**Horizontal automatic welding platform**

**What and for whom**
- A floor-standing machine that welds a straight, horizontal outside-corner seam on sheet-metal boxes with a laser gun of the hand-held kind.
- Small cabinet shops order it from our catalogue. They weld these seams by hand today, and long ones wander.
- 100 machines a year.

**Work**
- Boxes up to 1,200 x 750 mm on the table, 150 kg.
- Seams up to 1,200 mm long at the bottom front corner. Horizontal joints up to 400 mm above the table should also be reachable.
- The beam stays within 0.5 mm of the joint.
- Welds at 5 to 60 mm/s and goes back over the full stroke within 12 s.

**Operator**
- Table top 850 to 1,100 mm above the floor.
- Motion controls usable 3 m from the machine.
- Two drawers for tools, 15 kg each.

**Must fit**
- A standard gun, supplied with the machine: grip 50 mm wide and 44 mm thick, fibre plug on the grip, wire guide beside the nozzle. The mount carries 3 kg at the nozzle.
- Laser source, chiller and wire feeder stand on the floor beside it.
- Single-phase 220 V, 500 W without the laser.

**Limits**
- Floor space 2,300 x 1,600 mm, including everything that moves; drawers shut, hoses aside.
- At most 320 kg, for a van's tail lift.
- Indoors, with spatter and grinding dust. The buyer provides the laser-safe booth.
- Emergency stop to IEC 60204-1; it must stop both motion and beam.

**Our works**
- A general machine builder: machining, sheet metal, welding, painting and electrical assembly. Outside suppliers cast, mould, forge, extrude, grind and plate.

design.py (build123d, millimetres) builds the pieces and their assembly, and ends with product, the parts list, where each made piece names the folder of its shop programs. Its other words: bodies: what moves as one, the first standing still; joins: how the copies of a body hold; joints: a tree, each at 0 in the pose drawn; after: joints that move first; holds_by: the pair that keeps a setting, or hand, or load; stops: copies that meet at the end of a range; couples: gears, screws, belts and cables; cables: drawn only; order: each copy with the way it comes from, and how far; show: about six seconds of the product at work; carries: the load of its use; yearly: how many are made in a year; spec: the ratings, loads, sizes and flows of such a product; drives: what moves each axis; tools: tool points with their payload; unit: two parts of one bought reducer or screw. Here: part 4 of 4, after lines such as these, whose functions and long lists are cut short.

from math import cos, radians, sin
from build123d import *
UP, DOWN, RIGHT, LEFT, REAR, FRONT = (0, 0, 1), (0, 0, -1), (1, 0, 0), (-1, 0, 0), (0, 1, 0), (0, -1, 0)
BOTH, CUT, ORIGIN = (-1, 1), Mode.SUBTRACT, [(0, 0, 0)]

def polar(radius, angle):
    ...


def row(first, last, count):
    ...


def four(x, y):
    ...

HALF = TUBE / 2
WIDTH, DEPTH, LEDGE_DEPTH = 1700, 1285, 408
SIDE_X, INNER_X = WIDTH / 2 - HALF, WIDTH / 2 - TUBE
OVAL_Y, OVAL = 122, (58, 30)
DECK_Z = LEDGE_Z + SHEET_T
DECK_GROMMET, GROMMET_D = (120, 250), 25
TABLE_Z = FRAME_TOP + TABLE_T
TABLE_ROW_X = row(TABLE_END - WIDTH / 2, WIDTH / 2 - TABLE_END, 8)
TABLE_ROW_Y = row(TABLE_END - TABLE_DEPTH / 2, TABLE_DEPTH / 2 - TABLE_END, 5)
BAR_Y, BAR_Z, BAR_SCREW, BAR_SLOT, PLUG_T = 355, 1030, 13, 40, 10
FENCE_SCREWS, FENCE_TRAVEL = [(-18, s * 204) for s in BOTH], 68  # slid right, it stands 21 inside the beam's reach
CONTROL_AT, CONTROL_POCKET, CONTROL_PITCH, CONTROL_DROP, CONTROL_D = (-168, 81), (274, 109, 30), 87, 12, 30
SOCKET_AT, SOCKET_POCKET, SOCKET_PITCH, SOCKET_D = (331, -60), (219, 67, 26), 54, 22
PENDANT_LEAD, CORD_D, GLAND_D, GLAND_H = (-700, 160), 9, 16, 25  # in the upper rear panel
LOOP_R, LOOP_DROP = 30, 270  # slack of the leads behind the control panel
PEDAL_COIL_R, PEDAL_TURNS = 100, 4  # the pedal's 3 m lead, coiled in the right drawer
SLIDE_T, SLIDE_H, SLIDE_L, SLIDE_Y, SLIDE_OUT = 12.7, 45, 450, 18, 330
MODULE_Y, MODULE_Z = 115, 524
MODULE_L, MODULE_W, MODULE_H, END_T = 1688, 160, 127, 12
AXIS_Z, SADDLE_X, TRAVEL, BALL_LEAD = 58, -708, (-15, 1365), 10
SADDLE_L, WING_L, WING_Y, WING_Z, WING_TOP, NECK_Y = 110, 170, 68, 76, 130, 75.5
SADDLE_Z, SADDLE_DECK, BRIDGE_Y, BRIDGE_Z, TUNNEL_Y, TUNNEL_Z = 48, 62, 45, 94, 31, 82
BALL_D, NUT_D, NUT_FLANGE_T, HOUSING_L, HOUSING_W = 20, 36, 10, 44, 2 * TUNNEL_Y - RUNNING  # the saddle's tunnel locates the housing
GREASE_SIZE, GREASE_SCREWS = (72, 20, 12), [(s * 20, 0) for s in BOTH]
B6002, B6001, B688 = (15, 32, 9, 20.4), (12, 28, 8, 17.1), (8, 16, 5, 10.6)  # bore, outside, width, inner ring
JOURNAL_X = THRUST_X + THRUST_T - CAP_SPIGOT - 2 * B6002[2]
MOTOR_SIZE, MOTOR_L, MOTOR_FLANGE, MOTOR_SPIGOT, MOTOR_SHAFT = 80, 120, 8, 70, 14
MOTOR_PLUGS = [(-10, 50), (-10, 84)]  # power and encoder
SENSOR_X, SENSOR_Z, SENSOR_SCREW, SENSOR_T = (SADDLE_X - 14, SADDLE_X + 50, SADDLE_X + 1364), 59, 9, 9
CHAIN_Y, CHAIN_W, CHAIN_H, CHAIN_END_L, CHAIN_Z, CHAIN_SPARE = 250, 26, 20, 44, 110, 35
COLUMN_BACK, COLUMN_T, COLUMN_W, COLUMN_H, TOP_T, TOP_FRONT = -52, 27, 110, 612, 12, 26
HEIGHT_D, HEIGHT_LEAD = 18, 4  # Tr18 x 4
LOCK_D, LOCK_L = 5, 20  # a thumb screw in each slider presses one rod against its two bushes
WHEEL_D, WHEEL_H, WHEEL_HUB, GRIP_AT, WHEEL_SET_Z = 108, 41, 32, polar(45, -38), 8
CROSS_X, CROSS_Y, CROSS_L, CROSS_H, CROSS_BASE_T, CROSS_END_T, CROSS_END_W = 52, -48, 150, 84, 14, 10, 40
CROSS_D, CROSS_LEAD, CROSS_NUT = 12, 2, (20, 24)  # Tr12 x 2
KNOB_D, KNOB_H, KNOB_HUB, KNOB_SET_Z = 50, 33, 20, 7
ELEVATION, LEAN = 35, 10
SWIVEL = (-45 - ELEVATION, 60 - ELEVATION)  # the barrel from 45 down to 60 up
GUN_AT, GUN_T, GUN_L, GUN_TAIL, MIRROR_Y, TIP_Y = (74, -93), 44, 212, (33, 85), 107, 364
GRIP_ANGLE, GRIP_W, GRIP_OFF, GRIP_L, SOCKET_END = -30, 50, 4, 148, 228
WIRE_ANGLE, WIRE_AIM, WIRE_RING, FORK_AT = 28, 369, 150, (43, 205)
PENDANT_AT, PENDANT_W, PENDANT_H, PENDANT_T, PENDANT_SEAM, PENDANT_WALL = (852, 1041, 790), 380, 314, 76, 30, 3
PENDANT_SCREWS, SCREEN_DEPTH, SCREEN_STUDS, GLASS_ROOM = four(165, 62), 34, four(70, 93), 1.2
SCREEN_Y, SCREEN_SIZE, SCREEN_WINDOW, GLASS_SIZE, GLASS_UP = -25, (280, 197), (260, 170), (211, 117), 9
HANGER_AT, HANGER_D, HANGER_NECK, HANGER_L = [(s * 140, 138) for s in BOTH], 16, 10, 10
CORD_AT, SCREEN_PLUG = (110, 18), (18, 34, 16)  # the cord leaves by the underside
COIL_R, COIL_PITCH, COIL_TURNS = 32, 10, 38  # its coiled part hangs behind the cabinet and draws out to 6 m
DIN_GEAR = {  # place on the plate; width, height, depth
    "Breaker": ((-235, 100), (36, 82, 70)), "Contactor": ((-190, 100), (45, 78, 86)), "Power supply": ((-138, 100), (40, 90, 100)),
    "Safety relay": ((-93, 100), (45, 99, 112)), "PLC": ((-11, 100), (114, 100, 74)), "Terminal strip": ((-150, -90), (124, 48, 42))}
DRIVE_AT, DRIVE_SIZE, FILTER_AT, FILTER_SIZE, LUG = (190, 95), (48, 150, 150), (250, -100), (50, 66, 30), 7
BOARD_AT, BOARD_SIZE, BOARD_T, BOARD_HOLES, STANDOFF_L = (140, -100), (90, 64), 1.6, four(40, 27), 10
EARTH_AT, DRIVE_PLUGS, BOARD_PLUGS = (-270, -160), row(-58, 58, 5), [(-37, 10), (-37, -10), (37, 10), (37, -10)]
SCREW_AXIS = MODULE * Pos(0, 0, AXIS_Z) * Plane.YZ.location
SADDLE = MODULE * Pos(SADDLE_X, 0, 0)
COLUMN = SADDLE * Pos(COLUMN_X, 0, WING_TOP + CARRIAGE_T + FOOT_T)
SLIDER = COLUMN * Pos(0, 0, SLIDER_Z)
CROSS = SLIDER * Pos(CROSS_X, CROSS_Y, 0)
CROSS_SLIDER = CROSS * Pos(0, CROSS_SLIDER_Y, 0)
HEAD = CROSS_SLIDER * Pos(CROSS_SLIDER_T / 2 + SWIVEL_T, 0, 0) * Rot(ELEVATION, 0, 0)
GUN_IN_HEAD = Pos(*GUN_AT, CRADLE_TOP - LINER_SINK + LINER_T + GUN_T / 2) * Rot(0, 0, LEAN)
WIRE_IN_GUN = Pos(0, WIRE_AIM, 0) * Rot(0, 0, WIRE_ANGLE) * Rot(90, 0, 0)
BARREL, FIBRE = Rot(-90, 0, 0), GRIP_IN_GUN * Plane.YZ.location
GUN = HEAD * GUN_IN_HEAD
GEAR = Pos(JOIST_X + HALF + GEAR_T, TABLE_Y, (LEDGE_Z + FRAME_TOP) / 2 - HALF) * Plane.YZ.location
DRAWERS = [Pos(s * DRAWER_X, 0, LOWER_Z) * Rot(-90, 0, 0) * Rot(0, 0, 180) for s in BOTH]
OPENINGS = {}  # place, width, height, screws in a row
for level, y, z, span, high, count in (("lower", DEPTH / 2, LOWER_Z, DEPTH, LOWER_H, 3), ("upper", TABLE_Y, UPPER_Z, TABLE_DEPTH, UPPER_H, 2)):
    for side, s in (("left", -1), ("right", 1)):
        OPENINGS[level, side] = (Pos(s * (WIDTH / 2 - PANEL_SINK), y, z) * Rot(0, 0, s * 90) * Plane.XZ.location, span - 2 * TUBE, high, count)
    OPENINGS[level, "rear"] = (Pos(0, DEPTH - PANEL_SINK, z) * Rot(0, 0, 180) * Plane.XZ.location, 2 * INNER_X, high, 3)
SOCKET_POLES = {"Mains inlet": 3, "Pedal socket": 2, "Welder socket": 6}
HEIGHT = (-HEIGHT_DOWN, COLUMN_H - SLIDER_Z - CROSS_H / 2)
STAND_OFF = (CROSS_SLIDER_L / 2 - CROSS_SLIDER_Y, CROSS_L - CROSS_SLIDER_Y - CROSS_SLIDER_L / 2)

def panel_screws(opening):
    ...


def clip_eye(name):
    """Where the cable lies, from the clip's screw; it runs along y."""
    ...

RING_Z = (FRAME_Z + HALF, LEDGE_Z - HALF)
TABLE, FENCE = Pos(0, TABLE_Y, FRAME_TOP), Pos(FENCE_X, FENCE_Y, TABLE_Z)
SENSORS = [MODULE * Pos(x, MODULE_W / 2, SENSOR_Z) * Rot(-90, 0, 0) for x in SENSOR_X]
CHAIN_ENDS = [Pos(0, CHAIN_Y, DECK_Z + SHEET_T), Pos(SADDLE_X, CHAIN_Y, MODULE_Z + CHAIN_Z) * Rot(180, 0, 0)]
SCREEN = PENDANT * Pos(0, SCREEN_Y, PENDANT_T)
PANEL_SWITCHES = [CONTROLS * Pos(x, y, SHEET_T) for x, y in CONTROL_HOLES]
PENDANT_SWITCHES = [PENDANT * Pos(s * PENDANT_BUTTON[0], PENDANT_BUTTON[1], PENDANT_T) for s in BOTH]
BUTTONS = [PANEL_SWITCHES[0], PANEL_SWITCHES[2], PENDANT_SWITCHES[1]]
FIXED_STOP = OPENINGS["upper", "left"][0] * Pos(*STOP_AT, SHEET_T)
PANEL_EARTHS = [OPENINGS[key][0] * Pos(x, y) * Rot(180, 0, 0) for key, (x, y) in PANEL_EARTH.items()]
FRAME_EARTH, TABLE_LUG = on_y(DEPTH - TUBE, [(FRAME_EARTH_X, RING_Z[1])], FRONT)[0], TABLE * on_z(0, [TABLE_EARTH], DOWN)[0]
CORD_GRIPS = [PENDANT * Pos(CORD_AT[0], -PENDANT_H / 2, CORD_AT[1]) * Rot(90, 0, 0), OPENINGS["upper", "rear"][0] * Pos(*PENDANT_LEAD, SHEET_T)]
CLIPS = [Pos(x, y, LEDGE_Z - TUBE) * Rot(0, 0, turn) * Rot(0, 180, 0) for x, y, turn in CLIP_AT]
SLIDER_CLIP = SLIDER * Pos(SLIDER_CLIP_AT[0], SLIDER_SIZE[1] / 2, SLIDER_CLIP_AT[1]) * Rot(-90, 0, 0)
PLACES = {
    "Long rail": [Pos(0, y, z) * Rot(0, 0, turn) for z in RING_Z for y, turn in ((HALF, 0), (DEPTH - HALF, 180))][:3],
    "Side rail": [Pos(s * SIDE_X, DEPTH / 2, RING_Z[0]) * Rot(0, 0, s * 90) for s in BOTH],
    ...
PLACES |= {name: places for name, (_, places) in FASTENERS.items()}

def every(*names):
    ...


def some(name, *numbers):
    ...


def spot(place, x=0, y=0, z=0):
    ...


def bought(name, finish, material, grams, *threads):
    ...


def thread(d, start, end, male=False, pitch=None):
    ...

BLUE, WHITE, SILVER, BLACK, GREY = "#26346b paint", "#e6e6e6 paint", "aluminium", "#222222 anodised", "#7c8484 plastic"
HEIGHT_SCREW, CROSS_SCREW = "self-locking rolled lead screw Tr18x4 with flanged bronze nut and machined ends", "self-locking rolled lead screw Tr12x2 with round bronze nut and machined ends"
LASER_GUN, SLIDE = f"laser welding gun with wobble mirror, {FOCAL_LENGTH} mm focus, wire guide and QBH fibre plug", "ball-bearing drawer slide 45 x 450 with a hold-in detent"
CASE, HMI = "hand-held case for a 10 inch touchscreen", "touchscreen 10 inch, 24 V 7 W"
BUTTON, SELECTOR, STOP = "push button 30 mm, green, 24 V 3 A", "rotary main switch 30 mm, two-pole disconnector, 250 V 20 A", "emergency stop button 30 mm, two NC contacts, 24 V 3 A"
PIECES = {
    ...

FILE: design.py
    "Cross screw": bought(CROSS_SCREW, "steel", "steel", 125, thread(CROSS_D, 2 - CROSS_L, -2, True, CROSS_LEAD)),
    "Cross nut": bought(CROSS_SCREW, "bronze", "bronze", 42, thread(CROSS_D, -CROSS_NUT[1], 0, pitch=CROSS_LEAD)),
    "Handwheel": bought("handwheel 108 with grip, bore 12", "#262626 plastic", "bakelite", 190, thread(5, (0, WHEEL_HUB / 2, WHEEL_SET_Z), (0, B6001[0] / 2, WHEEL_SET_Z))),
    "Knob": bought("lobed knob 50, bore 8", "#333333 plastic", "bakelite", 45, thread(4, (0, KNOB_HUB / 2, KNOB_SET_Z), (0, B688[0] / 2, KNOB_SET_Z))),
    "Thumb screw": bought("knurled thumb screw M4x20", "blackened steel", "steel", 10, thread(4, 0, -20, True)),
    "Rod lock": bought("knurled thumb screw M5x20 with a brass pad", "blackened steel", "steel", 18, thread(LOCK_D, 1, LOCK_L, True)),
    "Gun body": bought(LASER_GUN, "#f0f0f0 paint", "aluminium", 820, thread(12, (0, GUN_L, 0), (0, GUN_L + 30, 0), pitch=1)),
    "Wobble mirror": bought(LASER_GUN, "blackened steel", "steel", 60),
    "Lens": bought(LASER_GUN, "clear", "glass", 3),
    "Protective window": bought(LASER_GUN, "clear", "glass", 1),
    "Nozzle tube": bought(LASER_GUN, "chrome", "stainless steel 304", 90, thread(12, GUN_L, GUN_L + 40, True, 1), thread(10, 325, 335, pitch=1)),
    "Nozzle tip": bought(LASER_GUN, "brass", "brass", 14, thread(10, 327, 335, True, 1)),
    "Wire link": bought(LASER_GUN, SILVER, "aluminium", 20, thread(12, tuple(spot(WIRE_IN_GUN, z=WIRE_RING - 8)), tuple(spot(WIRE_IN_GUN, z=WIRE_RING + 10)), pitch=1)),
    "Wire guide": bought(LASER_GUN, "brass", "brass", 110, thread(12, 123, WIRE_RING + 10, True, 1), thread(5, 103, 115)),
    "Wire tube": bought(LASER_GUN, "chrome", "stainless steel 304", 8, thread(5, 32, 41, True), thread(5, 101, 113, True)),
    "Wire tip": bought(LASER_GUN, "brass", "brass", 5, thread(5, 31, 39)),
    "Fibre plug": bought(LASER_GUN, "#dcdcec paint", "aluminium", 120),
    "Pendant back": bought(CASE, GREY, "ABS", 520),
    "Pendant front": bought(CASE, GREY, "ABS", 410, *[thread(4, (x, y, PENDANT_SEAM), (x, y, PENDANT_SEAM + 12)) for x, y in PENDANT_SCREWS]),
    "Touchscreen": bought(HMI, "#484848 plastic", "ABS", 900, *[thread(4, (x, y, 0), (x, y, -10), True) for x, y in SCREEN_STUDS]),
    "Screen glass": bought(HMI, "#050505 plastic", "glass", 60),
    "Push button": bought(BUTTON, "chrome", "zinc", 70, thread(CONTROL_D, 0, -16, True, 1.5)),
    "Button cap": bought(BUTTON, "#10b418 plastic", "PC", 6),
    "Selector switch": bought(SELECTOR, "chrome", "PA6-GF30 V0", 70, thread(CONTROL_D, 0, -16, True, 1.5)),
    "Selector knob": bought(SELECTOR, "black plastic", "PC", 10),
    "Emergency stop": bought(STOP, "chrome", "zinc", 80, thread(CONTROL_D, 0, -16, True, 1.5)),
    "Mushroom head": bought(STOP, "#e01010 plastic", "PC", 25),
    "Switch nut": bought("ring nut M30x1.5", "zinc steel", "zinc", 12, thread(CONTROL_D, 0, -5, pitch=1.5)),
    **{name: bought(f"keyed panel socket 22 mm, {poles} poles, 250 V 10 A" + ", leading earth pin" * (name == "Mains inlet"), "black plastic", "PA6-GF30 V0", 18, thread(SOCKET_D, 0, -14, True, 1))
       for name, poles in SOCKET_POLES.items()},
    "Socket nut": bought("ring nut M22x1", "zinc steel", "zinc", 8, thread(SOCKET_D, 0, -5, pitch=1)),
    "Pedal": bought("foot switch 24 V 1 A", "black paint", "steel", 250),
    "Pedal plug": bought("keyed cable plug, 2 poles", "black plastic", "PA6", 20),
    "DIN rail": bought("DIN rail EN 60715 35 x 7.5, 340 long", "zinc steel", "steel", 120),
    "Breaker": bought("circuit breaker with 30 mA residual-current trip, two poles, 230 V C10, with rail clip", "white plastic", "PA6-GF30 V0", 220),
    "Contactor": bought("contactor 230 V 9 A, coil 24 V 3 W, with mirror contact and rail clip", "dark grey plastic", "PA6-GF30 V0", 340),
    "Power supply": bought("power supply 230 V to 24 V 2.5 A, with rail clip", "#3a5f9e plastic", "PC V0", 330),
    "Safety relay": bought("safety relay, two channels, six safety contacts and one for status, monitored reset, 24 V 3 W, with rail clip", "yellow plastic", "PC V0", 320),
    "PLC": bought("PLC with pulse output, 14 inputs, 10 outputs, 24 V 8 W, with rail clip", "light grey plastic", "PC V0", 420),
    "Terminal strip": bought("terminal strip, 20 ways, 24 A, with rail clip", "grey plastic", "PA6 V0", 160),
    "Servo drive": bought("servo drive 220 V 400 W, 2.8 A, 8.4 A peak, with two-channel safe torque off and dynamic braking", "dark grey plastic", "PC V0", 900),
    "Mains filter": bought("mains filter 250 V 10 A", "zinc steel", "steel", 180),
}
for name in ("Table screw", "End plate screw", "Cover screw", "Cross end screw", "Column screw", "Height lock screw"):
    PIECES[name]["finish"] = "stainless steel"

GUN_PARTS = ("Gun body", "Wobble mirror", "Lens", "Protective window", "Nozzle tube", "Nozzle tip", "Wire link", "Wire guide", "Wire tube", "Wire tip", "Fibre plug")


def drawer_parts(k):
    """The left (0) or right (1) half of each kind."""
    kinds = [every(name) for name in ("Drawer front", "Drawer tray", "Tray rib", "Drawer pull", "Drawer stud", "Drawer washer", "Drawer nut", "Corner screw", "Corner nut",
                                      "Slide runner", "Tray screw")]
    return [copy for kind in kinds for copy in kind[k * len(kind) // 2:(k + 1) * len(kind) // 2]]


BODIES = {
    "frame": ["Long rail-1"],
    "ball screw": every("Ball screw", "Thrust bearing inner", "Tail bearing inner", "Bearing spacer", "Bearing locknut", "Circlip", "Screw hub", "Coupling spider",
                        "Motor hub", "Servo shaft"),
    "carriage": every("Saddle", "Guide block", "Block screw", "Nut housing", "Housing screw", "Ball nut", "Ball nut screw", "Sensor flag", "Flag screw", "Chain bracket",
                      "Bracket screw", "Carriage plate", "Carriage screw", "Foot dowel", "Foot plate", "Foot screw", "Column", "Column screw", "Height rod", "Top plate",
                      "Height bearing outer", "Height clamp", "Height clamp screw", "Height lock screw", "Height stop", "Grease distributor",
                      "Distributor screw") + ["Chain end-2"] + some("Chain screw", 3, 4) + some("Chain nut", 3, 4),
    "height screw": every("Height screw", "Height bearing inner", "Handwheel", "Wheel set screw"),
    "height slider": every("Height slider", "Height bush", "Height nut", "Height nut screw", "Cross base", "Cross base screw", "Cross end", "Cross end screw", "Cross rod",
                           "Cross bearing outer", "Cross clamp", "Cross clamp screw", "Thumb screw", "Trigger lead clip", "Clip screw") + ["Rod lock-1"],
    "cross screw": every("Cross screw", "Cross bearing inner", "Knob", "Knob set screw"),
    "cross slider": every("Cross slider", "Cross bush", "Cross nut", "Swivel plate", "Swivel screw", "Pivot pin") + ["Rod lock-2"],
    "head": every("Swivel arm", "Swivel bolt", "Swivel washer", "Swivel nut", "Cradle", "Cradle screw", "Liner", "Gun strap", "Strap screw", "Gun pad", *GUN_PARTS),
    "fence": ["Fence-1"],
    "left drawer": drawer_parts(0),
    "right drawer": drawer_parts(1) + every("Pedal", "Pedal plug"),
}

# The rails of each ring: front, rear, left, right
RINGS = [["Long rail-1", "Long rail-2", "Side rail-1", "Side rail-2"], ["Long rail-3", "Cross rail-3", "Ledge rail-1", "Cable rail-1"],
         ["Table rail-1", "Table rail-2", "Table side rail-1", "Pendant rail-1"]]
TAB_RAILS = [RINGS[(level == "upper") + (y > 0)][{"rear": 1, "left": 2, "right": 3}[side]] for level, side in OPENINGS for _, y in panel_screws((level, side))]
PANELS = ("Control panel", "Socket panel", "Upper left panel", "Lower left panel", "Upper rear panel", "Lower rear panel")
WELDS = [  # MIG; sheets are stitched
    *[(ring[0], side) for ring in RINGS for side in ring[2:]], *[(ring[1], side) for ring in RINGS[::2] for side in ring[2:]],
    *[(post, ring[rail]) for k, post in enumerate(every("Rear post")) for ring in RINGS for rail in (1, 2 + k)],
    *[(post, ring[0]) for post in every("Corner post") for ring in RINGS[:2]],
    *[(post, ring[2 + k % 2]) for k, post in enumerate(every("Corner post", "Inner post")) for ring in RINGS[:2]],
    *[(post, ring[2 + k % 2]) for k, post in enumerate(every("Upper post")) for ring in RINGS[1:]],
    *[(post, "Table rail-1") for post in every("Upper post")],
    *[(rail, side) for rail, ring in zip(every("Cross rail"), RINGS[:2]) for side in ring[2:]],
    *[("Centre post-1", ring[0]) for ring in RINGS[:2]], *[("Centre post-2", rail) for rail in some("Cross rail", 1, 2)],
    *[(joist, rail) for joist in every("Ledge joist") for rail in ("Long rail-3", "Cross rail-2")], *zip(every("Module pad"), every("Ledge joist")),
    ("Table joist-1", "Cross rail-2"), ("Table joist-1", "Cross rail-3"), *[(joist, rail) for joist in some("Table joist", 2, 3, 4) for rail in every("Table rail")],
    *[(pad, RINGS[0][rail]) for k, pad in enumerate(every("Foot pad")) for rail in (k % 2, 2 + k // 2)], *zip(every("Panel tab"), TAB_RAILS),
    *[("Floor panel-1", rail) for rail in ("Cross rail-1", *RINGS[0][1:])], *[("Deck-1", rail) for rail in ("Long rail-3", "Cross rail-2", *RINGS[1][2:])],
    *[("Riser-1", other) for other in ("Upper post-1", "Upper post-2", "Table rail-1", "Deck-1")], ("Chain trough-1", "Deck-1"), *zip(every("Cord hook"), every("Corner post")),
    *[(plug, "Stop bar-1") for plug in every("Bar plug")], *zip(every("Tray rib"), every("Drawer tray")),  # the ribs are spot-welded
    ("Control pocket-1", "Control panel-1"), ("Socket pocket-1", "Socket panel-1"),
    *[(stud, f"Drawer front-{k // 4 + 1}") for k, stud in enumerate(every("Drawer stud"))], *zip(every("Gear plate stud"), some("Table joist", 1, 4, 1, 4)),  # stud-welded
    *zip(every("Panel earth stud"), every(*PANELS)), ("Frame earth stud-1", "Cross rail-3"), *zip(every("Clip stud"), some("Cross rail", 2, 2) + some("Table joist", 1, 1)),
]
PRESS_FITS = [
    *[(ring, "Ball screw-1") for ring in every("Thrust bearing inner", "Tail bearing inner")],
    *[(ring, "Height screw-1") for ring in every("Height bearing inner")], ("Height bearing outer-2", "Top plate-1"),
    *[(ring, "Cross screw-1") for ring in every("Cross bearing inner")],
    *[(bush, "Height slider-1") for bush in every("Height bush")], *[(bush, "Cross slider-1") for bush in every("Cross bush", "Cross nut")],
    *[(dowel, "Carriage plate-1") for dowel in every("Foot dowel")], *[(dowel, "Module base-1") for dowel in every("Thrust dowel", "Motor dowel")],
    ("Pivot pin-1", "Swivel plate-1"), ("Height stop-1", "Column-1"),
    *[(stud, "Gear plate-1") for stud in every("Standoff", "Earth stud", "Clinch nut")],  # clinched into the sheet
]
CRIMPS = [
    *zip(every("Rivet nut M4"), ["Corner post-1", "Inner post-1", *every("Centre post") * 2, "Corner post-2", "Inner post-2"]),
    *zip(every("Rivet nut M5"), [rail for rail, holes in zip(RINGS[2], (TABLE_ROW_X, TABLE_ROW_X, TABLE_ROW_Y, TABLE_ROW_Y + HANGER_AT)) for _ in holes]),
    *zip(every("Rivet nut M6"), [part for post in every("Upper post") for part in (post, post, "Table rail-1")]),
]
CLAMPS = [("Screw hub-1", "Ball screw-1"), ("Motor hub-1", "Servo shaft-1")]
GLUED = [("Liner-1", "Cradle-1"), *[(pad, "Gun strap-1") for pad in every("Gun pad")], ("Screen glass-1", "Touchscreen-1")]  # epoxy; silicone adhesive for the pads
SNAPS = [*zip(every("Drawer pull"), every("Drawer front")), *[(f"{name}-1", f"DIN rail-{1 + (y < 0)}") for name, ((_, y), _) in DIN_GEAR.items()]]
RESTS = [*[("Pendant back-1", hanger) for hanger in every("Hanger")], ("Pedal-1", "Drawer tray-2"), ("Pedal plug-1", "Drawer tray-2")]


# ---- Order of assembly
def put(what, way=None, travel=60):
    """One step; a name without a number stands for all its copies."""
    names = [what] if isinstance(what, str) else what
    step = {"put": [copy for name in names for copy in (every(name) if name in PLACES else [name])]}
    return step | ({"from": list(way), "travel": travel} if way else {})


def group(name, way, travel, *steps):
    return [{"group": name, "steps": list(steps)}, put("@" + name, way, travel)]


def bearing(name, k=1):
    return [f"{name} bearing {ring}-{k}" for ring in ("inner", "outer")]


def tabs(side):
    sides = [key[1] for key in OPENINGS for _ in panel_screws(key)]
    return [tab for tab, where in zip(every("Panel tab"), sides) if where == side]


def drawer_steps(k, *contents):
    n, studs = k + 1, range(4 * k + 1, 4 * k + 5)
    slides = list(zip((2 * k + 1, 2 * k + 2), (RIGHT, LEFT)))
    return [*[step for s, way in slides for step in (put([f"Slide channel-{s}", f"Slide runner-{s}"], FRONT, 500), put(some("Slide screw", 2 * s - 1, 2 * s), way, 30))],
            *group(f"drawer {n}", FRONT, 520, put(f"Drawer front-{n}"), put(some("Drawer stud", *studs), REAR), put(f"Drawer pull-{n}", FRONT),
                   *group(f"tray {n}", REAR, 60, put(f"Drawer tray-{n}"), put(f"Tray rib-{n}", DOWN), put(some("Corner screw", *studs), REAR, 20), put(some("Corner nut", *studs), FRONT, 20)),
                   put(some("Drawer washer", *studs), REAR, 20), put(some("Drawer nut", *studs), REAR, 20), *contents),
            *[put(some("Tray screw", 3 * s - 2, 3 * s - 1, 3 * s), way, 20) for s, way in slides]]


def panel_steps(name, outward, *fittings):
    """A panel gets its earth stud and its fittings on the bench."""
    k, inward = PANELS.index(name) + 1, [-v for v in outward]
    return group(name.lower(), outward, 120, put(name), put(f"Panel earth stud-{k}", inward), *fittings, put(f"Lock washer-{k + 1}", inward), put(f"Earth nut-{k + 1}", inward))


ONTO_CRADLE = (0, *polar(1, 90 + ELEVATION))

ORDER = [
    # the welded frame
    put(RINGS[0][:2]), put(RINGS[0][2:], UP), put("Cross rail-1", UP), put("Foot pad", DOWN), put("Floor panel", UP), put(["Corner post", "Centre post", "Inner post", "Rear post"], UP),
    put(RINGS[1][:2], UP), put(RINGS[1][2:], UP), put("Cross rail-2", UP), put(["Ledge joist", "Table joist-1"], UP, 80), put(["Module pad", "Upper post"], UP),
    put("Deck", UP, 420), put(RINGS[2][:2], UP), put(RINGS[2][2:], UP), put(some("Table joist", 2, 3, 4), UP), put("Riser", UP, 470), put("Chain trough", UP),
    put("Clip stud", DOWN, 20), put("Frame earth stud", FRONT, 20), put("Cord hook-1", LEFT), put("Cord hook-2", RIGHT),
    put(tabs("left"), LEFT), put(tabs("right"), RIGHT), put(tabs("rear"), REAR), {"put": every("Gear plate stud"), "path": [[200, 0, 0], [0, 0, 500]]},
    put(every("Rivet nut M5")[:-2], UP), put(every("Rivet nut M5")[-2:] + some("Rivet nut M4", 1, 2, 5, 6), RIGHT, 30), put(some("Rivet nut M4", 3, 4, 7, 8), LEFT, 30),
    put("Rivet nut M6", FRONT, 30),
    *[step for k in range(1, 5) for step in group(f"foot {k}", DOWN, 60, put(f"Levelling foot-{k}"), put(f"Foot locknut-{k}", UP))],
    # control gear
    *group("control gear", RIGHT, 20, put("Gear plate"), put(["Standoff", "Earth stud", "Clinch nut"], LEFT), put(["DIN rail", "Servo drive", "Mains filter", "Relay board"], RIGHT),
           put(["Gear screw", "Board screw", "Lock washer-1"], RIGHT), put(["Earth nut-1", *DIN_GEAR], RIGHT))[:1],
    {"put": ["@control gear"], "path": [[20, 0, 0], [0, 0, 520]]},
    *[{"put": parts, "path": [[200, 0, 0], [0, 0, 500]]} for parts in (every("Gear plate washer"), every("Gear plate nut"))],
    put("Lock washer-8", FRONT, 20), put("Earth nut-8", FRONT, 20),
    put(["Motor cable clip", "Cable clip"], DOWN, 20), put("Clip washer", DOWN, 20), put("Clip nut", DOWN, 20),
    put("Grommet-1", UP), put("Oval grommet", LEFT, 30), put("Chain end-1", UP), put(some("Chain screw", 1, 2), UP), put(some("Chain nut", 1, 2), DOWN, 20),
    # travel module
    put("Module shim", UP), put("Module base", UP), put(["Module washer", "Thrust dowel"], UP, 90), put("Module bolt", UP, 90), put("Motor dowel", RIGHT),
    put("Guide rail", UP, 70), put("Rail screw", UP, 70),
    put(some("Guide block", 3, 4), LEFT, 220), put(some("Guide block", 1, 2), LEFT, 160),
    *group("screw", UP, 100, put(["Ball screw", "Ball nut"]), put("Nut housing", LEFT, 160), put("Ball nut screw", RIGHT, 30), put("Thrust block", RIGHT, 90),
           put(bearing("Thrust"), RIGHT, 80), put(bearing("Thrust", 2), RIGHT, 80), put("Bearing cap", RIGHT), put("Cap screw", RIGHT), put("Bearing spacer", RIGHT),
           put("Bearing locknut", RIGHT), put(bearing("Tail"), LEFT), put("Circlip", LEFT), put("Tail block", LEFT), put(some("Buffer", 1, 2), RIGHT, 15),
           put(some("Buffer", 3, 4), LEFT, 15), put(["Screw hub", "Coupling spider", "Motor hub"], RIGHT)),
    put("Support screw", UP, 90), put("Saddle", UP, 70), put(["Block screw", "Housing screw"], UP, 100), put("Grease distributor", UP), put("Distributor screw", UP),
    put("Tail plate", LEFT), put(some("End plate screw", 1, 2), LEFT), put("Motor plate", RIGHT), put(some("End plate screw", 3, 4), RIGHT),
    put(["Servo motor", "Servo shaft"], RIGHT), put("Motor screw", RIGHT, 140),
    put("Module cover", UP, 90), put(some("Cover screw", 1, 2), LEFT), put(some("Cover screw", 3, 4), RIGHT),
    put(["Sensor", "Sensor flag"], REAR, 25), put(["Sensor screw", "Flag screw"], REAR, 25),
    *group("chain bracket", REAR, 40, put("Chain bracket"), put("Chain end-2", DOWN), put(some("Chain screw", 3, 4), UP), put(some("Chain nut", 3, 4), DOWN)),
    put("Bracket screw", REAR, 20), put("Carriage plate", UP), put(["Carriage screw", "Foot dowel"], UP),
    # column
    # the screw stands on the press's anvil by its own end, and each bearing is pushed on by its inner ring: the upper one first, while the lower journal is bare
    *group("column", UP, 60, put(["Height screw", "Height nut"]),
           *group("bushed slider", UP, 620, put("Height slider"), put(some("Height bush", 1, 2), DOWN), put(some("Height bush", 3, 4), UP)),
           put("Height nut screw", DOWN), put(bearing("Height", 2), UP, 70), put(bearing("Height"), DOWN), put("Height rod", UP, 200), put("Foot plate", DOWN),
           *group("column profile", LEFT, 60, put("Column"), put("Height stop", RIGHT)),
           put(some("Column screw", 1, 2, 3, 4), DOWN), put("Top plate", UP, 70), put(some("Column screw", 5, 6, 7, 8), UP), put("Height clamp", UP),
           put("Height clamp screw", UP), put("Height lock screw", FRONT), put("Handwheel", UP), put("Wheel set screw", REAR, 20)),
    put("Foot screw", UP), put("Trigger lead clip", REAR), put("Clip screw", REAR), put("Rod lock-1", REAR),
    # stand-off slide, swivel and gun
    *group("stand-off slide", RIGHT, 60, put("Cross slider"), put(some("Cross bush", 1, 2), FRONT), put(some("Cross bush", 3, 4), REAR), put(["Cross screw", "Cross nut"], FRONT, 100),
           put("Cross rod", FRONT, 100), put(bearing("Cross"), FRONT), put(bearing("Cross", 2), REAR), put("Cross end-1", FRONT), put("Cross base", LEFT),
           put("Cross end-2", REAR), put(some("Cross end screw", 1, 2, 3, 4), FRONT), put(some("Cross end screw", 5, 6, 7, 8), REAR), put("Cross clamp", FRONT),
           put("Cross clamp screw", FRONT), put("Thumb screw", LEFT), put("Knob", FRONT), put("Knob set screw", UP, 20), put("Rod lock-2", DOWN)),
    put("Cross base screw", RIGHT),
    *group("swivel plate", RIGHT, 60, put("Swivel plate"), put("Pivot pin", LEFT), put("Swivel nut", LEFT)), put("Swivel screw", RIGHT),
    *group("cradle", RIGHT, 60, put("Swivel arm"), put("Cradle", RIGHT), put("Cradle screw", LEFT)), put("Swivel washer", RIGHT), put("Swivel bolt", RIGHT),
    put("Liner", ONTO_CRADLE, 70), put(GUN_PARTS, ONTO_CRADLE, 70),
    *group("strap", ONTO_CRADLE, 70, put("Gun strap"), put("Gun pad", [-v for v in ONTO_CRADLE])), put("Strap screw", ONTO_CRADLE, 70),
    # drawers and panels
    *drawer_steps(0), *drawer_steps(1, put(["Pedal", "Pedal plug"], UP, 280)),
    *panel_steps("Control panel", RIGHT, put("Control pocket", LEFT), put(some("Push button", 1, 2) + some("Button cap", 1, 2), RIGHT, 90),
                 put(["Selector switch", "Selector knob"], RIGHT, 90), put(some("Switch nut", 1, 2, 3), LEFT)),
    *panel_steps("Socket panel", RIGHT, put("Socket pocket", LEFT), put(list(SOCKET_POLES), RIGHT), put("Socket nut", LEFT)), put("Right panel screw", RIGHT),

    *panel_steps("Upper left panel", LEFT, put(["Emergency stop-2", "Mushroom head-2"], LEFT, 90), put("Switch nut-6", RIGHT)),
    *panel_steps("Lower left panel", LEFT), put("Left panel screw", LEFT),
    *panel_steps("Upper rear panel", REAR, put("Cord grip-2", REAR), put("Cord grip nut-2", FRONT)), *panel_steps("Lower rear panel", REAR), put("Rear panel screw", REAR),
    # table, fence, stop bar and pendant
    *group("table", UP, 60, put("Table plate"), put("Clamp plug", UP), put("Lock washer-9", DOWN), put("Table earth screw", DOWN)), put("Table screw", UP),
    put("Fence", UP), put("Fence washer", UP), put("Fence screw", UP),
    put(["Left ear", "Right ear"], FRONT, 40), put("Ear screw", FRONT, 30),
    put("Bar rest", UP, 80), put(some("Rest screw", 1, 2), LEFT), put(some("Rest screw", 3, 4), RIGHT),
    *group("stop bar", UP, 80, put("Stop bar"), put("Bar plug-1", LEFT), put("Bar plug-2", RIGHT)), put(some("Bar screw", 1, 2), LEFT), put(some("Bar screw", 3, 4), RIGHT),
    put("Hanger", RIGHT), put("Hanger screw", RIGHT),
    *group("pendant", RIGHT, 60, put("Pendant front"), put(["Touchscreen", "Screen glass"], RIGHT), put("Screen nut", LEFT), put(["Push button-3", "Button cap-3"], RIGHT),
           put(["Emergency stop-1", "Mushroom head-1"], RIGHT), put(some("Switch nut", 4, 5), LEFT),
           *group("pendant back", LEFT, 60, put("Pendant back"), put("Cord grip-1", DOWN), put("Cord grip nut-1", UP, 20)), put("Pendant screw", LEFT))[:1],
    {"put": ["@pendant"], "path": [[0, 0, 14], [60, 0, 0]]},
]


# ---- Cables
def cable(d, colour, *points):
    """Through points of the frame, or (body, point); it leaves each end straight toward the next point."""
    points = [p if isinstance(p[0], str) else ("frame", p) for p in points]
    legs = [(Vector(*b) - Vector(*a)).normalized() for (_, a), (_, b) in zip(points, points[1:])]
    ways = [legs[0], *[(a + b).normalized() for a, b in zip(legs, legs[1:])], legs[-1]]
    return {"d": d, "finish": f"{colour} rubber", "through": [[body, list(p), [round(v, 3) for v in way]] for (body, p), way in zip(points, ways)]}


def terminal(name, side, across=0):
    """From a terminal on the top (1) or bottom (-1) of a unit out into the wiring lane."""
    (x, y), (_, h, d) = DIN_GEAR.get(name) or (FILTER_AT, FILTER_SIZE)
    return [spot(GEAR, x + across, y + side * (h / 2 + out), max(d - 26, 15)) for out in (0, 22)]


def drive_plug(k):
    return [spot(GEAR, DRIVE_AT[0], DRIVE_AT[1] + DRIVE_PLUGS[k], DRIVE_SIZE[2] + out) for out in (12, 50)]


def board_plug(k):
    return [spot(PLACES["Relay board"][0], *BOARD_PLUGS[k], BOARD_T + out) for out in (0, 45)]


def behind(place, depth, out=40):
    return [spot(place, z=-depth), spot(place, z=-depth - out)]


def link(d, colour, start, end, *between):
    return cable(d, colour, *start, *between, *end[::-1])


def lane(*points):
    return [spot(GEAR, *p) for p in points]


def through_clip(place, name, across=0, up=0):
    x, z = clip_eye(name)
    return [spot(place, x + across, y, z + up) for y in (-35, -10, 10, 35)]


def motor_lead(d, colour, k, y):
    start = [spot(PLACES["Servo motor"][0], MOTOR_SIZE / 2 + out, *MOTOR_PLUGS[k]) for out in (12, 30)]
    x, z = start[0][0], RING_Z[1]
    return link(d, colour, start, drive_plug(k), (x, 212, 540), (x, 190, 505), (x - 6, y + 22, z), (WIDTH / 2 + 8, y, z), (SIDE_X, y, z), (INNER_X - 10, y, z),
                (760, y + 30, 460), (750 + 14 * k, 260, 445), *through_clip(CLIPS[0], "Motor cable clip", 3 - 6.5 * k), (750 + 14 * k, 900, 520), (775 + 14 * k, 1030, 690))


def through_deck(k, dx, dy):
    x, y, lay = DECK_GROMMET[0] + dx, DECK_GROMMET[1] + dy, polar(2.5, 90 * k)
    return [(x, y, DECK_Z + 22), (x, y, DECK_Z), (x, y, DECK_Z - 30), (x + 20, y + 70, 450 + dy), *through_clip(CLIPS[1], "Cable clip", *lay),
            (300, 590 + dx, 450 + dy), *through_clip(CLIPS[2], "Cable clip", *lay), (610, 670 + 3 * dx, 470 + dy), (620, 730 + 3 * dx, 520)]


def sensor_lead(k, dx, dy):
    way = 1 if SENSOR_X[k] < DECK_GROMMET[0] else -1
    x, y, end = SENSOR_X[k], MODULE_Y + MODULE_W / 2 + 20 - 6 * k, DECK_GROMMET[0]
    start = [spot(SENSORS[k], 0, 8 + out, SENSOR_T / 2) for out in (0, 18)]
    return link(3, "grey", start, terminal("Terminal strip", -1, 20 + 12 * k), *[(step, y, DECK_Z + 8) for step in row(x + way * 40, end - way * 100, 8)],
                (end - way * 60, y + 4, DECK_Z + 18), (end - way * 22, 238, DECK_Z + 40), *through_deck(k, dx, dy))


CHAIN_WAY = [*[["frame", spot(CHAIN_ENDS[0], x, 0, CHAIN_H / 2), LEFT] for x in row(0, SADDLE_X - CHAIN_SPARE, 15)], ["frame", spot(CHAIN_ENDS[1], -46 - CHAIN_SPARE, 0, 55), UP],
             *[["carriage", spot(CHAIN_ENDS[1], x, 0, CHAIN_H / 2), RIGHT] for x in (-CHAIN_SPARE, 0)]]


def trigger_lead():
    """From the relay board through the drag chain, to a clip on the height slider, and on to the gun's grip."""
    # from the chain to the cradle it is a coiled cord that draws out to 3.5 times its length
    z = MODULE_Z + CHAIN_Z - CHAIN_H / 2
    fixed = cable(4, "black", *board_plug(3), (640, 960, 570), *through_deck(3, -3, 3)[::-1], (DECK_GROMMET[0] - 26, CHAIN_Y + 3, DECK_Z + 40),
                  *[spot(CHAIN_ENDS[0], x, 0, CHAIN_H / 2) for x in (60, 22)])
    moving = cable(4, "black", ("carriage", (SADDLE_X + 22, CHAIN_Y, z)), ("carriage", (SADDLE_X + 60, CHAIN_Y, z)), ("carriage", (SADDLE_X + 80, CHAIN_Y, z + 24)),
                   ("carriage", (SADDLE_X + 50, CHAIN_Y, z + 55)), *[("height slider", p) for p in through_clip(SLIDER_CLIP, "Trigger lead clip")[::-1]],
                   ("height slider", spot(SLIDER, -5, 90, 50)), ("height slider", spot(SLIDER, 10, 140, 20)), ("head", spot(HEAD, 20, 80, -45)), ("head", spot(HEAD, 120, 15, -36)),
                   *[("head", spot(GUN * FIBRE, *p)) for p in ((24, -40, 185), (24, -22, 200), (24, -12, 186), (24, -12, GRIP_L + 24))])
    return fixed | {"through": fixed["through"] + CHAIN_WAY + moving["through"]}


def pendant_cord():
    """From the touchscreen down through its gland, in a loop round the rear post, up the coil and in at the rear panel's gland."""
    x, y, z = spot(CORD_GRIPS[1], z=GLAND_H)
    y, low = y + 40, z - 90 - COIL_TURNS * COIL_PITCH
    coil = [spot(Pos(x, y, low), *polar(COIL_R, 90 + 60 * k), COIL_PITCH * k / 6) for k in range(6 * COIL_TURNS + 1)]
    plug = [spot(SCREEN, CORD_AT[0], -SCREEN_PLUG[1] / 2 - out, -SCREEN_DEPTH - SCREEN_PLUG[2] / 2) for out in (0, 15)]
    return link(CORD_D, "dark grey", plug, terminal("Terminal strip", -1, -6), *[spot(CORD_GRIPS[0], z=out) for out in (-30, -10, GLAND_H, GLAND_H + 15)],
                (872, 1190, 500), (872, 1270, 400), (850, 1345, 375), (x + 80, y + COIL_R, low - 12), *coil, (x - 34, y + 8, z - 70), (x - 16, y + 6, z - 24), (x, y - 22, z),
                *[spot(CORD_GRIPS[1], z=out) for out in (GLAND_H, -10, -30)], (x, 1200, 820), (690, 1150, 520), (600, 960, 430),
                *through_clip(CLIPS[3], "Cable clip"), (575, 705, 480))


def earth_wire(start, end, *between):
    """Between ring lugs on two studs, long enough to set a panel down beside the cabinet."""
    return link(3, "green", *[[spot(stud, z=z) for z in (6, 45)] for stud in (start, end)], *between)


def switch_lead(place):
    """From a switch of the control panel down into a loop, long enough to set the panel down beside the cabinet."""
    loop = place * Pos(-LOOP_R, -LOOP_DROP, -104)
    down, up = [[(s * LOOP_R, y) for y in row(0, LOOP_DROP - s * 36, 8)[1:]] for s in (1, -1)]
    return behind(place, 42, 30) + [spot(loop, *p) for p in (*down[::-1], *[polar(LOOP_R, a) for a in row(0, -180, 5)], *up)]


def pedal_lead():
    pedal = PLACES["Pedal"][0]
    coil = [spot(pedal * Pos(-PEDAL_COIL_R, 200, 6), *polar(PEDAL_COIL_R, 60 * k), k) for k in range(6 * PEDAL_TURNS + 1)]
    way = [*[spot(pedal, 0, y, 10) for y in (50, 90)], *coil, spot(pedal, 90, 290, 6), spot(pedal, 160, 200, 6), *behind(PLACES["Pedal plug"][0], 0)[::-1]]
    return cable(5, "black", *[("right drawer", p) for p in way])


def grease_tube(end, across, *points):
    start = [(end * (GREASE_SIZE[0] / 2 + out), across, BRIDGE_Z + GREASE_SIZE[2] / 2) for out in (0, 8)]
    return cable(3, "white", *[("carriage", spot(SADDLE, *p)) for p in (*start, *points)])


MAIN_EARTH = GEAR * Pos(*EARTH_AT)

CABLES = [  # all but the earth wires and grease tubes have two or more cores
    link(8, "black", behind(PLACES["Mains inlet"][0], 26), [spot(PANEL_SWITCHES[1], 0, -y, -32) for y in (12, 55)], (715, 860, 225), (735, 690, 215), (765, 630, 290), (775, 678, 600)),
    link(8, "black", switch_lead(PANEL_SWITCHES[1]), terminal("Breaker", 1), *lane((-200, 165, 140), (-228, 198, 80))),
    link(3, "green", behind(PLACES["Mains inlet"][0] * Pos(0, -6), 26), lane((*EARTH_AT, 14), (*EARTH_AT, 40)), (680, 800, 315), (610, 590, 480)),
    *[earth_wire(stud, MAIN_EARTH, slack) for stud, slack in zip(PANEL_EARTHS, ((690, 510, 205), (700, 640, 250)))],
    earth_wire(FRAME_EARTH, MAIN_EARTH, (-500, 1100, 300), (0, 900, 250), (450, 660, 300), (620, 560, 440)),
    *[earth_wire(stud, FRAME_EARTH, slack) for stud, slack in zip([*PANEL_EARTHS[2:], TABLE_LUG],
                                                                  ((-730, 1020, 260), (-720, 1080, 230), (-540, 1090, 300), (-560, 1130, 230), (-720, 900, 480)))],
    link(5, "brown", terminal("Breaker", -1), terminal("Mains filter", 1, 14), *lane((-205, 0, 30), (0, -4, 20), (230, -8, 15))),
    link(5, "brown", terminal("Mains filter", 1), terminal("Contactor", 1), *lane((262, 40, 15), (255, 190, 20), (200, 215, 25), (-155, 205, 55))),
    link(4, "brown", terminal("Mains filter", 1, -14), terminal("Power supply", -1), *lane((210, -16, 28), (0, 4, 45), (-112, 8, 70))),
    link(5, "brown", terminal("Contactor", -1), drive_plug(2), *lane((-170, 15, 90), (-100, 40, 150), (130, 85, 220))),
    link(4, "blue", terminal("Power supply", 1), terminal("Terminal strip", 1, -48), *lane((-142, 182, 105), (-150, 130, 128), (-180, 20, 110), (-198, -20, 35))),
    link(8, "blue", terminal("Terminal strip", 1, 36), terminal("PLC", -1, -36)),
    link(5, "blue", terminal("Terminal strip", 1, 10), terminal("Safety relay", -1, -5)),
    link(3, "red", terminal("Safety relay", 1, -5), terminal("Contactor", 1, 14), *lane((-135, 196, 72))),
    link(3, "red", terminal("Safety relay", -1, 5), board_plug(0), *lane((-60, -5, 88), (70, -70, 80))),
    link(3, "blue", terminal("PLC", -1, 12), board_plug(1), *lane((10, -20, 60), (70, -100, 72))),
    link(6, "grey", terminal("PLC", 1, 44), drive_plug(3), *lane((48, 195, 85), (90, 160, 180), (150, 130, 228))),
    link(4, "red", terminal("Safety relay", 1, 16), drive_plug(4), *lane((-60, 198, 120), (100, 185, 215), (160, 160, 228))),
    link(3, "red", terminal("Contactor", -1, 14), terminal("Safety relay", -1, -16), *lane((-142, 10, 74))),
    link(3, "blue", terminal("Safety relay", -1, 16), terminal("PLC", -1, -48), *lane((-68, 12, 68))),
    link(5, "black", behind(PLACES["Pedal socket"][0], 26), terminal("Terminal strip", -1, -30), (690, 880, 330), (600, 680, 490)),
    link(5, "black", behind(PLACES["Welder socket"][0], 26), board_plug(2), (700, 1030, 330), (650, 1025, 580)),
    link(4, "red", behind(PLACES["Welder socket"][0] * Pos(0, 5), 26), terminal("Safety relay", -1), (700, 990, 350), *lane((-40, -120, 130), (-90, -10, 100))),
    *[link(4, "blue", switch_lead(place), terminal(unit, 1, across), *lane((x, 190, 150), (x + 20, 200, 100)))
      for place, unit, across, x in zip(BUTTONS, ("Safety relay", "PLC"), (5, -30), (-115, -61))],
    motor_lead(7, "black", 0, OVAL_Y + 12), motor_lead(6, "black", 1, OVAL_Y - 8),
    sensor_lead(0, -4, -4), sensor_lead(1, 0, -6), sensor_lead(2, 5, -3),
    link(5, "red", switch_lead(FIXED_STOP), terminal("Terminal strip", -1, -46), (-650, 545, 870), *[(x, 500, 820 - (x + 450) / 5) for x in row(-450, 500, 6)],
         (560, 505, 615), (605, 565, 600)),
    pendant_cord(),
    # stop and start are spliced to cores of that cable behind the touchscreen; the stop's two channels are two pairs
    *[link(3, colour, [spot(place, -s * out, 0, z) for out in (12, 30)], [spot(SCREEN, s * 90, SCREEN_WINDOW[1] / 2 + out, z) for out in (0, 18)])
      for s, place in zip(BOTH, PENDANT_SWITCHES) for colour, z in (("red", -21), ("blue", -29))],
    {"d": CHAIN_H - 5, "finish": "black plastic", "through": CHAIN_WAY},
    trigger_lead(),
    *[grease_tube(i, j * 6, *[(i * (SADDLE_L / 2 + 4), j * y, z) for y, z in ((26, 98), (54, 80), (56, 62), (56, SADDLE_Z - 1))]) for i, j in four(1, 1)],
    grease_tube(1, 0, (56, 0, 100), (66, 0, 88), (56, 0, 75), (44, 0, 75), (HOUSING_L / 2 + NUT_FLANGE_T, 0, 75)),
    pedal_lead(),
]

_, AIM_Y, AIM_Z = spot(GUN, y=WIRE_AIM)  # where beam and wire meet
_, DOWN_AIM_Y, _ = spot(HEAD * Rot(SWIVEL[0], 0, 0) * GUN_IN_HEAD, y=WIRE_AIM)

product = {
    "name": "Horizontal automatic welding platform",
    "yearly": 100,
    "pieces": PIECES,
    "bodies": BODIES,
    "joins": [[a, b, kind] for kind, pairs in (("weld", WELDS), ("press", PRESS_FITS), ("crimp", CRIMPS), ("clamp", CLAMPS), ("snap", SNAPS), ("glue", GLUED), ("rests", RESTS)) for a, b in pairs],
    "joints": [
        {"name": "travel", "type": "slide", "on": "frame", "moves": "carriage", "at": spot(SADDLE, z=AXIS_Z), "axis": RIGHT, "range": TRAVEL},
        {"name": "ball screw", "type": "hinge", "on": "frame", "moves": "ball screw", "at": spot(SCREW_AXIS, z=JOURNAL_X), "axis": RIGHT},
        {"name": "height", "type": "slide", "on": "carriage", "moves": "height slider", "at": spot(SLIDER), "axis": UP, "range": HEIGHT, "after": {"stand-off": STAND_OFF[0]},
         "holds_by": ["Rod lock-1", "Height rod-2"]},
        {"name": "handwheel", "type": "hinge", "on": "carriage", "moves": "height screw", "at": spot(COLUMN, z=COLUMN_H), "axis": UP, "holds_by": ["Height clamp-1", "Height screw-1"]},
        {"name": "stand-off", "type": "slide", "on": "height slider", "moves": "cross slider", "at": spot(CROSS_SLIDER), "axis": REAR, "range": STAND_OFF,
         "holds_by": ["Rod lock-2", "Cross rod-1"]},
        {"name": "knob", "type": "hinge", "on": "height slider", "moves": "cross screw", "at": spot(CROSS), "axis": REAR, "holds_by": ["Cross clamp-1", "Cross screw-1"]},
        {"name": "swivel", "type": "hinge", "on": "cross slider", "moves": "head", "at": spot(HEAD), "axis": RIGHT, "range": SWIVEL,
         "after": {"stand-off": STAND_OFF[0], "height": HEIGHT[1]}, "holds_by": ["Swivel plate-1", "Swivel arm-1"]},
        {"name": "fence", "type": "slide", "on": "frame", "moves": "fence", "at": spot(FENCE), "axis": RIGHT, "range": [0, FENCE_TRAVEL], "holds_by": ["Fence washer-1", "Fence-1"]},
        *[{"name": f"{side} drawer", "type": "slide", "on": "frame", "moves": f"{side} drawer", "at": spot(place), "axis": FRONT, "range": [0, SLIDE_OUT]}
          for side, place in zip(("left", "right"), DRAWERS)],
    ],
    "couples": [
        {"follows": "ball screw", "drive": "travel", "ratio": -360 / BALL_LEAD, "between": ["Ball screw-1", "Ball nut-1"], "unit": True},
        {"follows": "handwheel", "drive": "height", "ratio": -360 / HEIGHT_LEAD, "between": ["Height screw-1", "Height nut-1"], "unit": True},
        {"follows": "knob", "drive": "stand-off", "ratio": -360 / CROSS_LEAD, "between": ["Cross screw-1", "Cross nut-1"], "unit": True},
    ],
    "stops": [{"joint": joint, "at": value, "between": [a, b]} for joint, value, a, b in (
        ("travel", TRAVEL[0], "Saddle-1", "Buffer-1"), ("travel", TRAVEL[1], "Saddle-1", "Buffer-3"),
        ("height", HEIGHT[0], "Height slider-1", "Height stop-1"), ("height", HEIGHT[1], "Cross base-1", "Top plate-1"),
        ("stand-off", STAND_OFF[0], "Cross slider-1", "Cross end-1"), ("stand-off", STAND_OFF[1], "Cross slider-1", "Cross end-2"),
        ("swivel", SWIVEL[0], "Swivel bolt-2", "Swivel plate-1"), ("swivel", SWIVEL[1], "Swivel bolt-1", "Swivel plate-1"),
        *[("fence", end, "Fence-1", "Fence screw-1") for end in (0, FENCE_TRAVEL)],
        *[(f"{side} drawer", end, f"Slide runner-{k}", f"Slide channel-{k}") for side, k in (("left", 1), ("right", 3)) for end in (0, SLIDE_OUT)])],
    # the drive's torque limit is set to 0.24 N m, on a lead of 10 mm, at 90 %; 150 mm/s is 900 rpm
    "drives": [{"joint": "travel", "by": ["Servo motor-1", "Servo shaft-1"], "rated": 136, "peak": 136, "speed": 150, "brake": False}],
    "tools": [{"on": "Nozzle tip-1", "at": spot(GUN, y=TIP_Y), "payload_kg": 3}],
    "carries": [{"on": ["Table plate-1"], "newtons": 1500}, *[{"on": [tray], "newtons": 150} for tray in every("Drawer tray")]],
    # 220 V, 10 A: mains inlet > main switch (the selector) > breaker with 30 mA trip > filter > contactor > servo drive (2.8 A, 8.4 A peak) > motor cable 4 x 0.75
    # earth, 2.5 mm2: inlet > the gear plate's stud > both right panels and the frame's stud > both left panels, both rear panels and the table
    # 24 V, 2.5 A: filter > power supply > terminal strip > PLC, safety relay, touchscreen and sensors
    # encoder > servo drive; PLC pulses and servo-on > servo drive, whose ready and alarm return in the same cable; sensors, pedal, start buttons and the safety relay's status > PLC inputs
    # both emergency stops in series (two channels; the pendant's run in its cord) > terminal strip > safety relay > both safe-torque-off inputs of the drive, which then shorts the motor, and > contactor coil, the welder's interlock and the relay board's 24 V
    # reset button and the contactor's mirror contact in series > safety relay; on a stop or a drive alarm the PLC drops pulses, laser enable and trigger until a new start
    # PLC > relay board > laser enable on the welder's socket, and the gun's trigger through the drag chain; fibre, gas, water, wire and the mirror's lead come from the welder
    "cables": CABLES,
    "order": ORDER,
    "show": [
        {"move": {"fence": FENCE_TRAVEL, "stand-off": round(BAR_Y + HALF - AIM_Y), "height": round(TABLE_Z - AIM_Z)}, "seconds": 0.6},
        {"move": {"travel": 1350}, "seconds": 9, "steady": True},
        {"move": {"stand-off": STAND_OFF[0]}, "seconds": 0.8},
        {"move": {"height": HEIGHT[1]}, "seconds": 1.5},
        {"move": {"swivel": SWIVEL[0]}, "seconds": 0.8},
        {"move": {"stand-off": round(BAR_Y + HALF - DOWN_AIM_Y)}, "seconds": 0.8},
    ],
    "spec": {"grams": 285000, "volts": 220, "watts": 500},
}
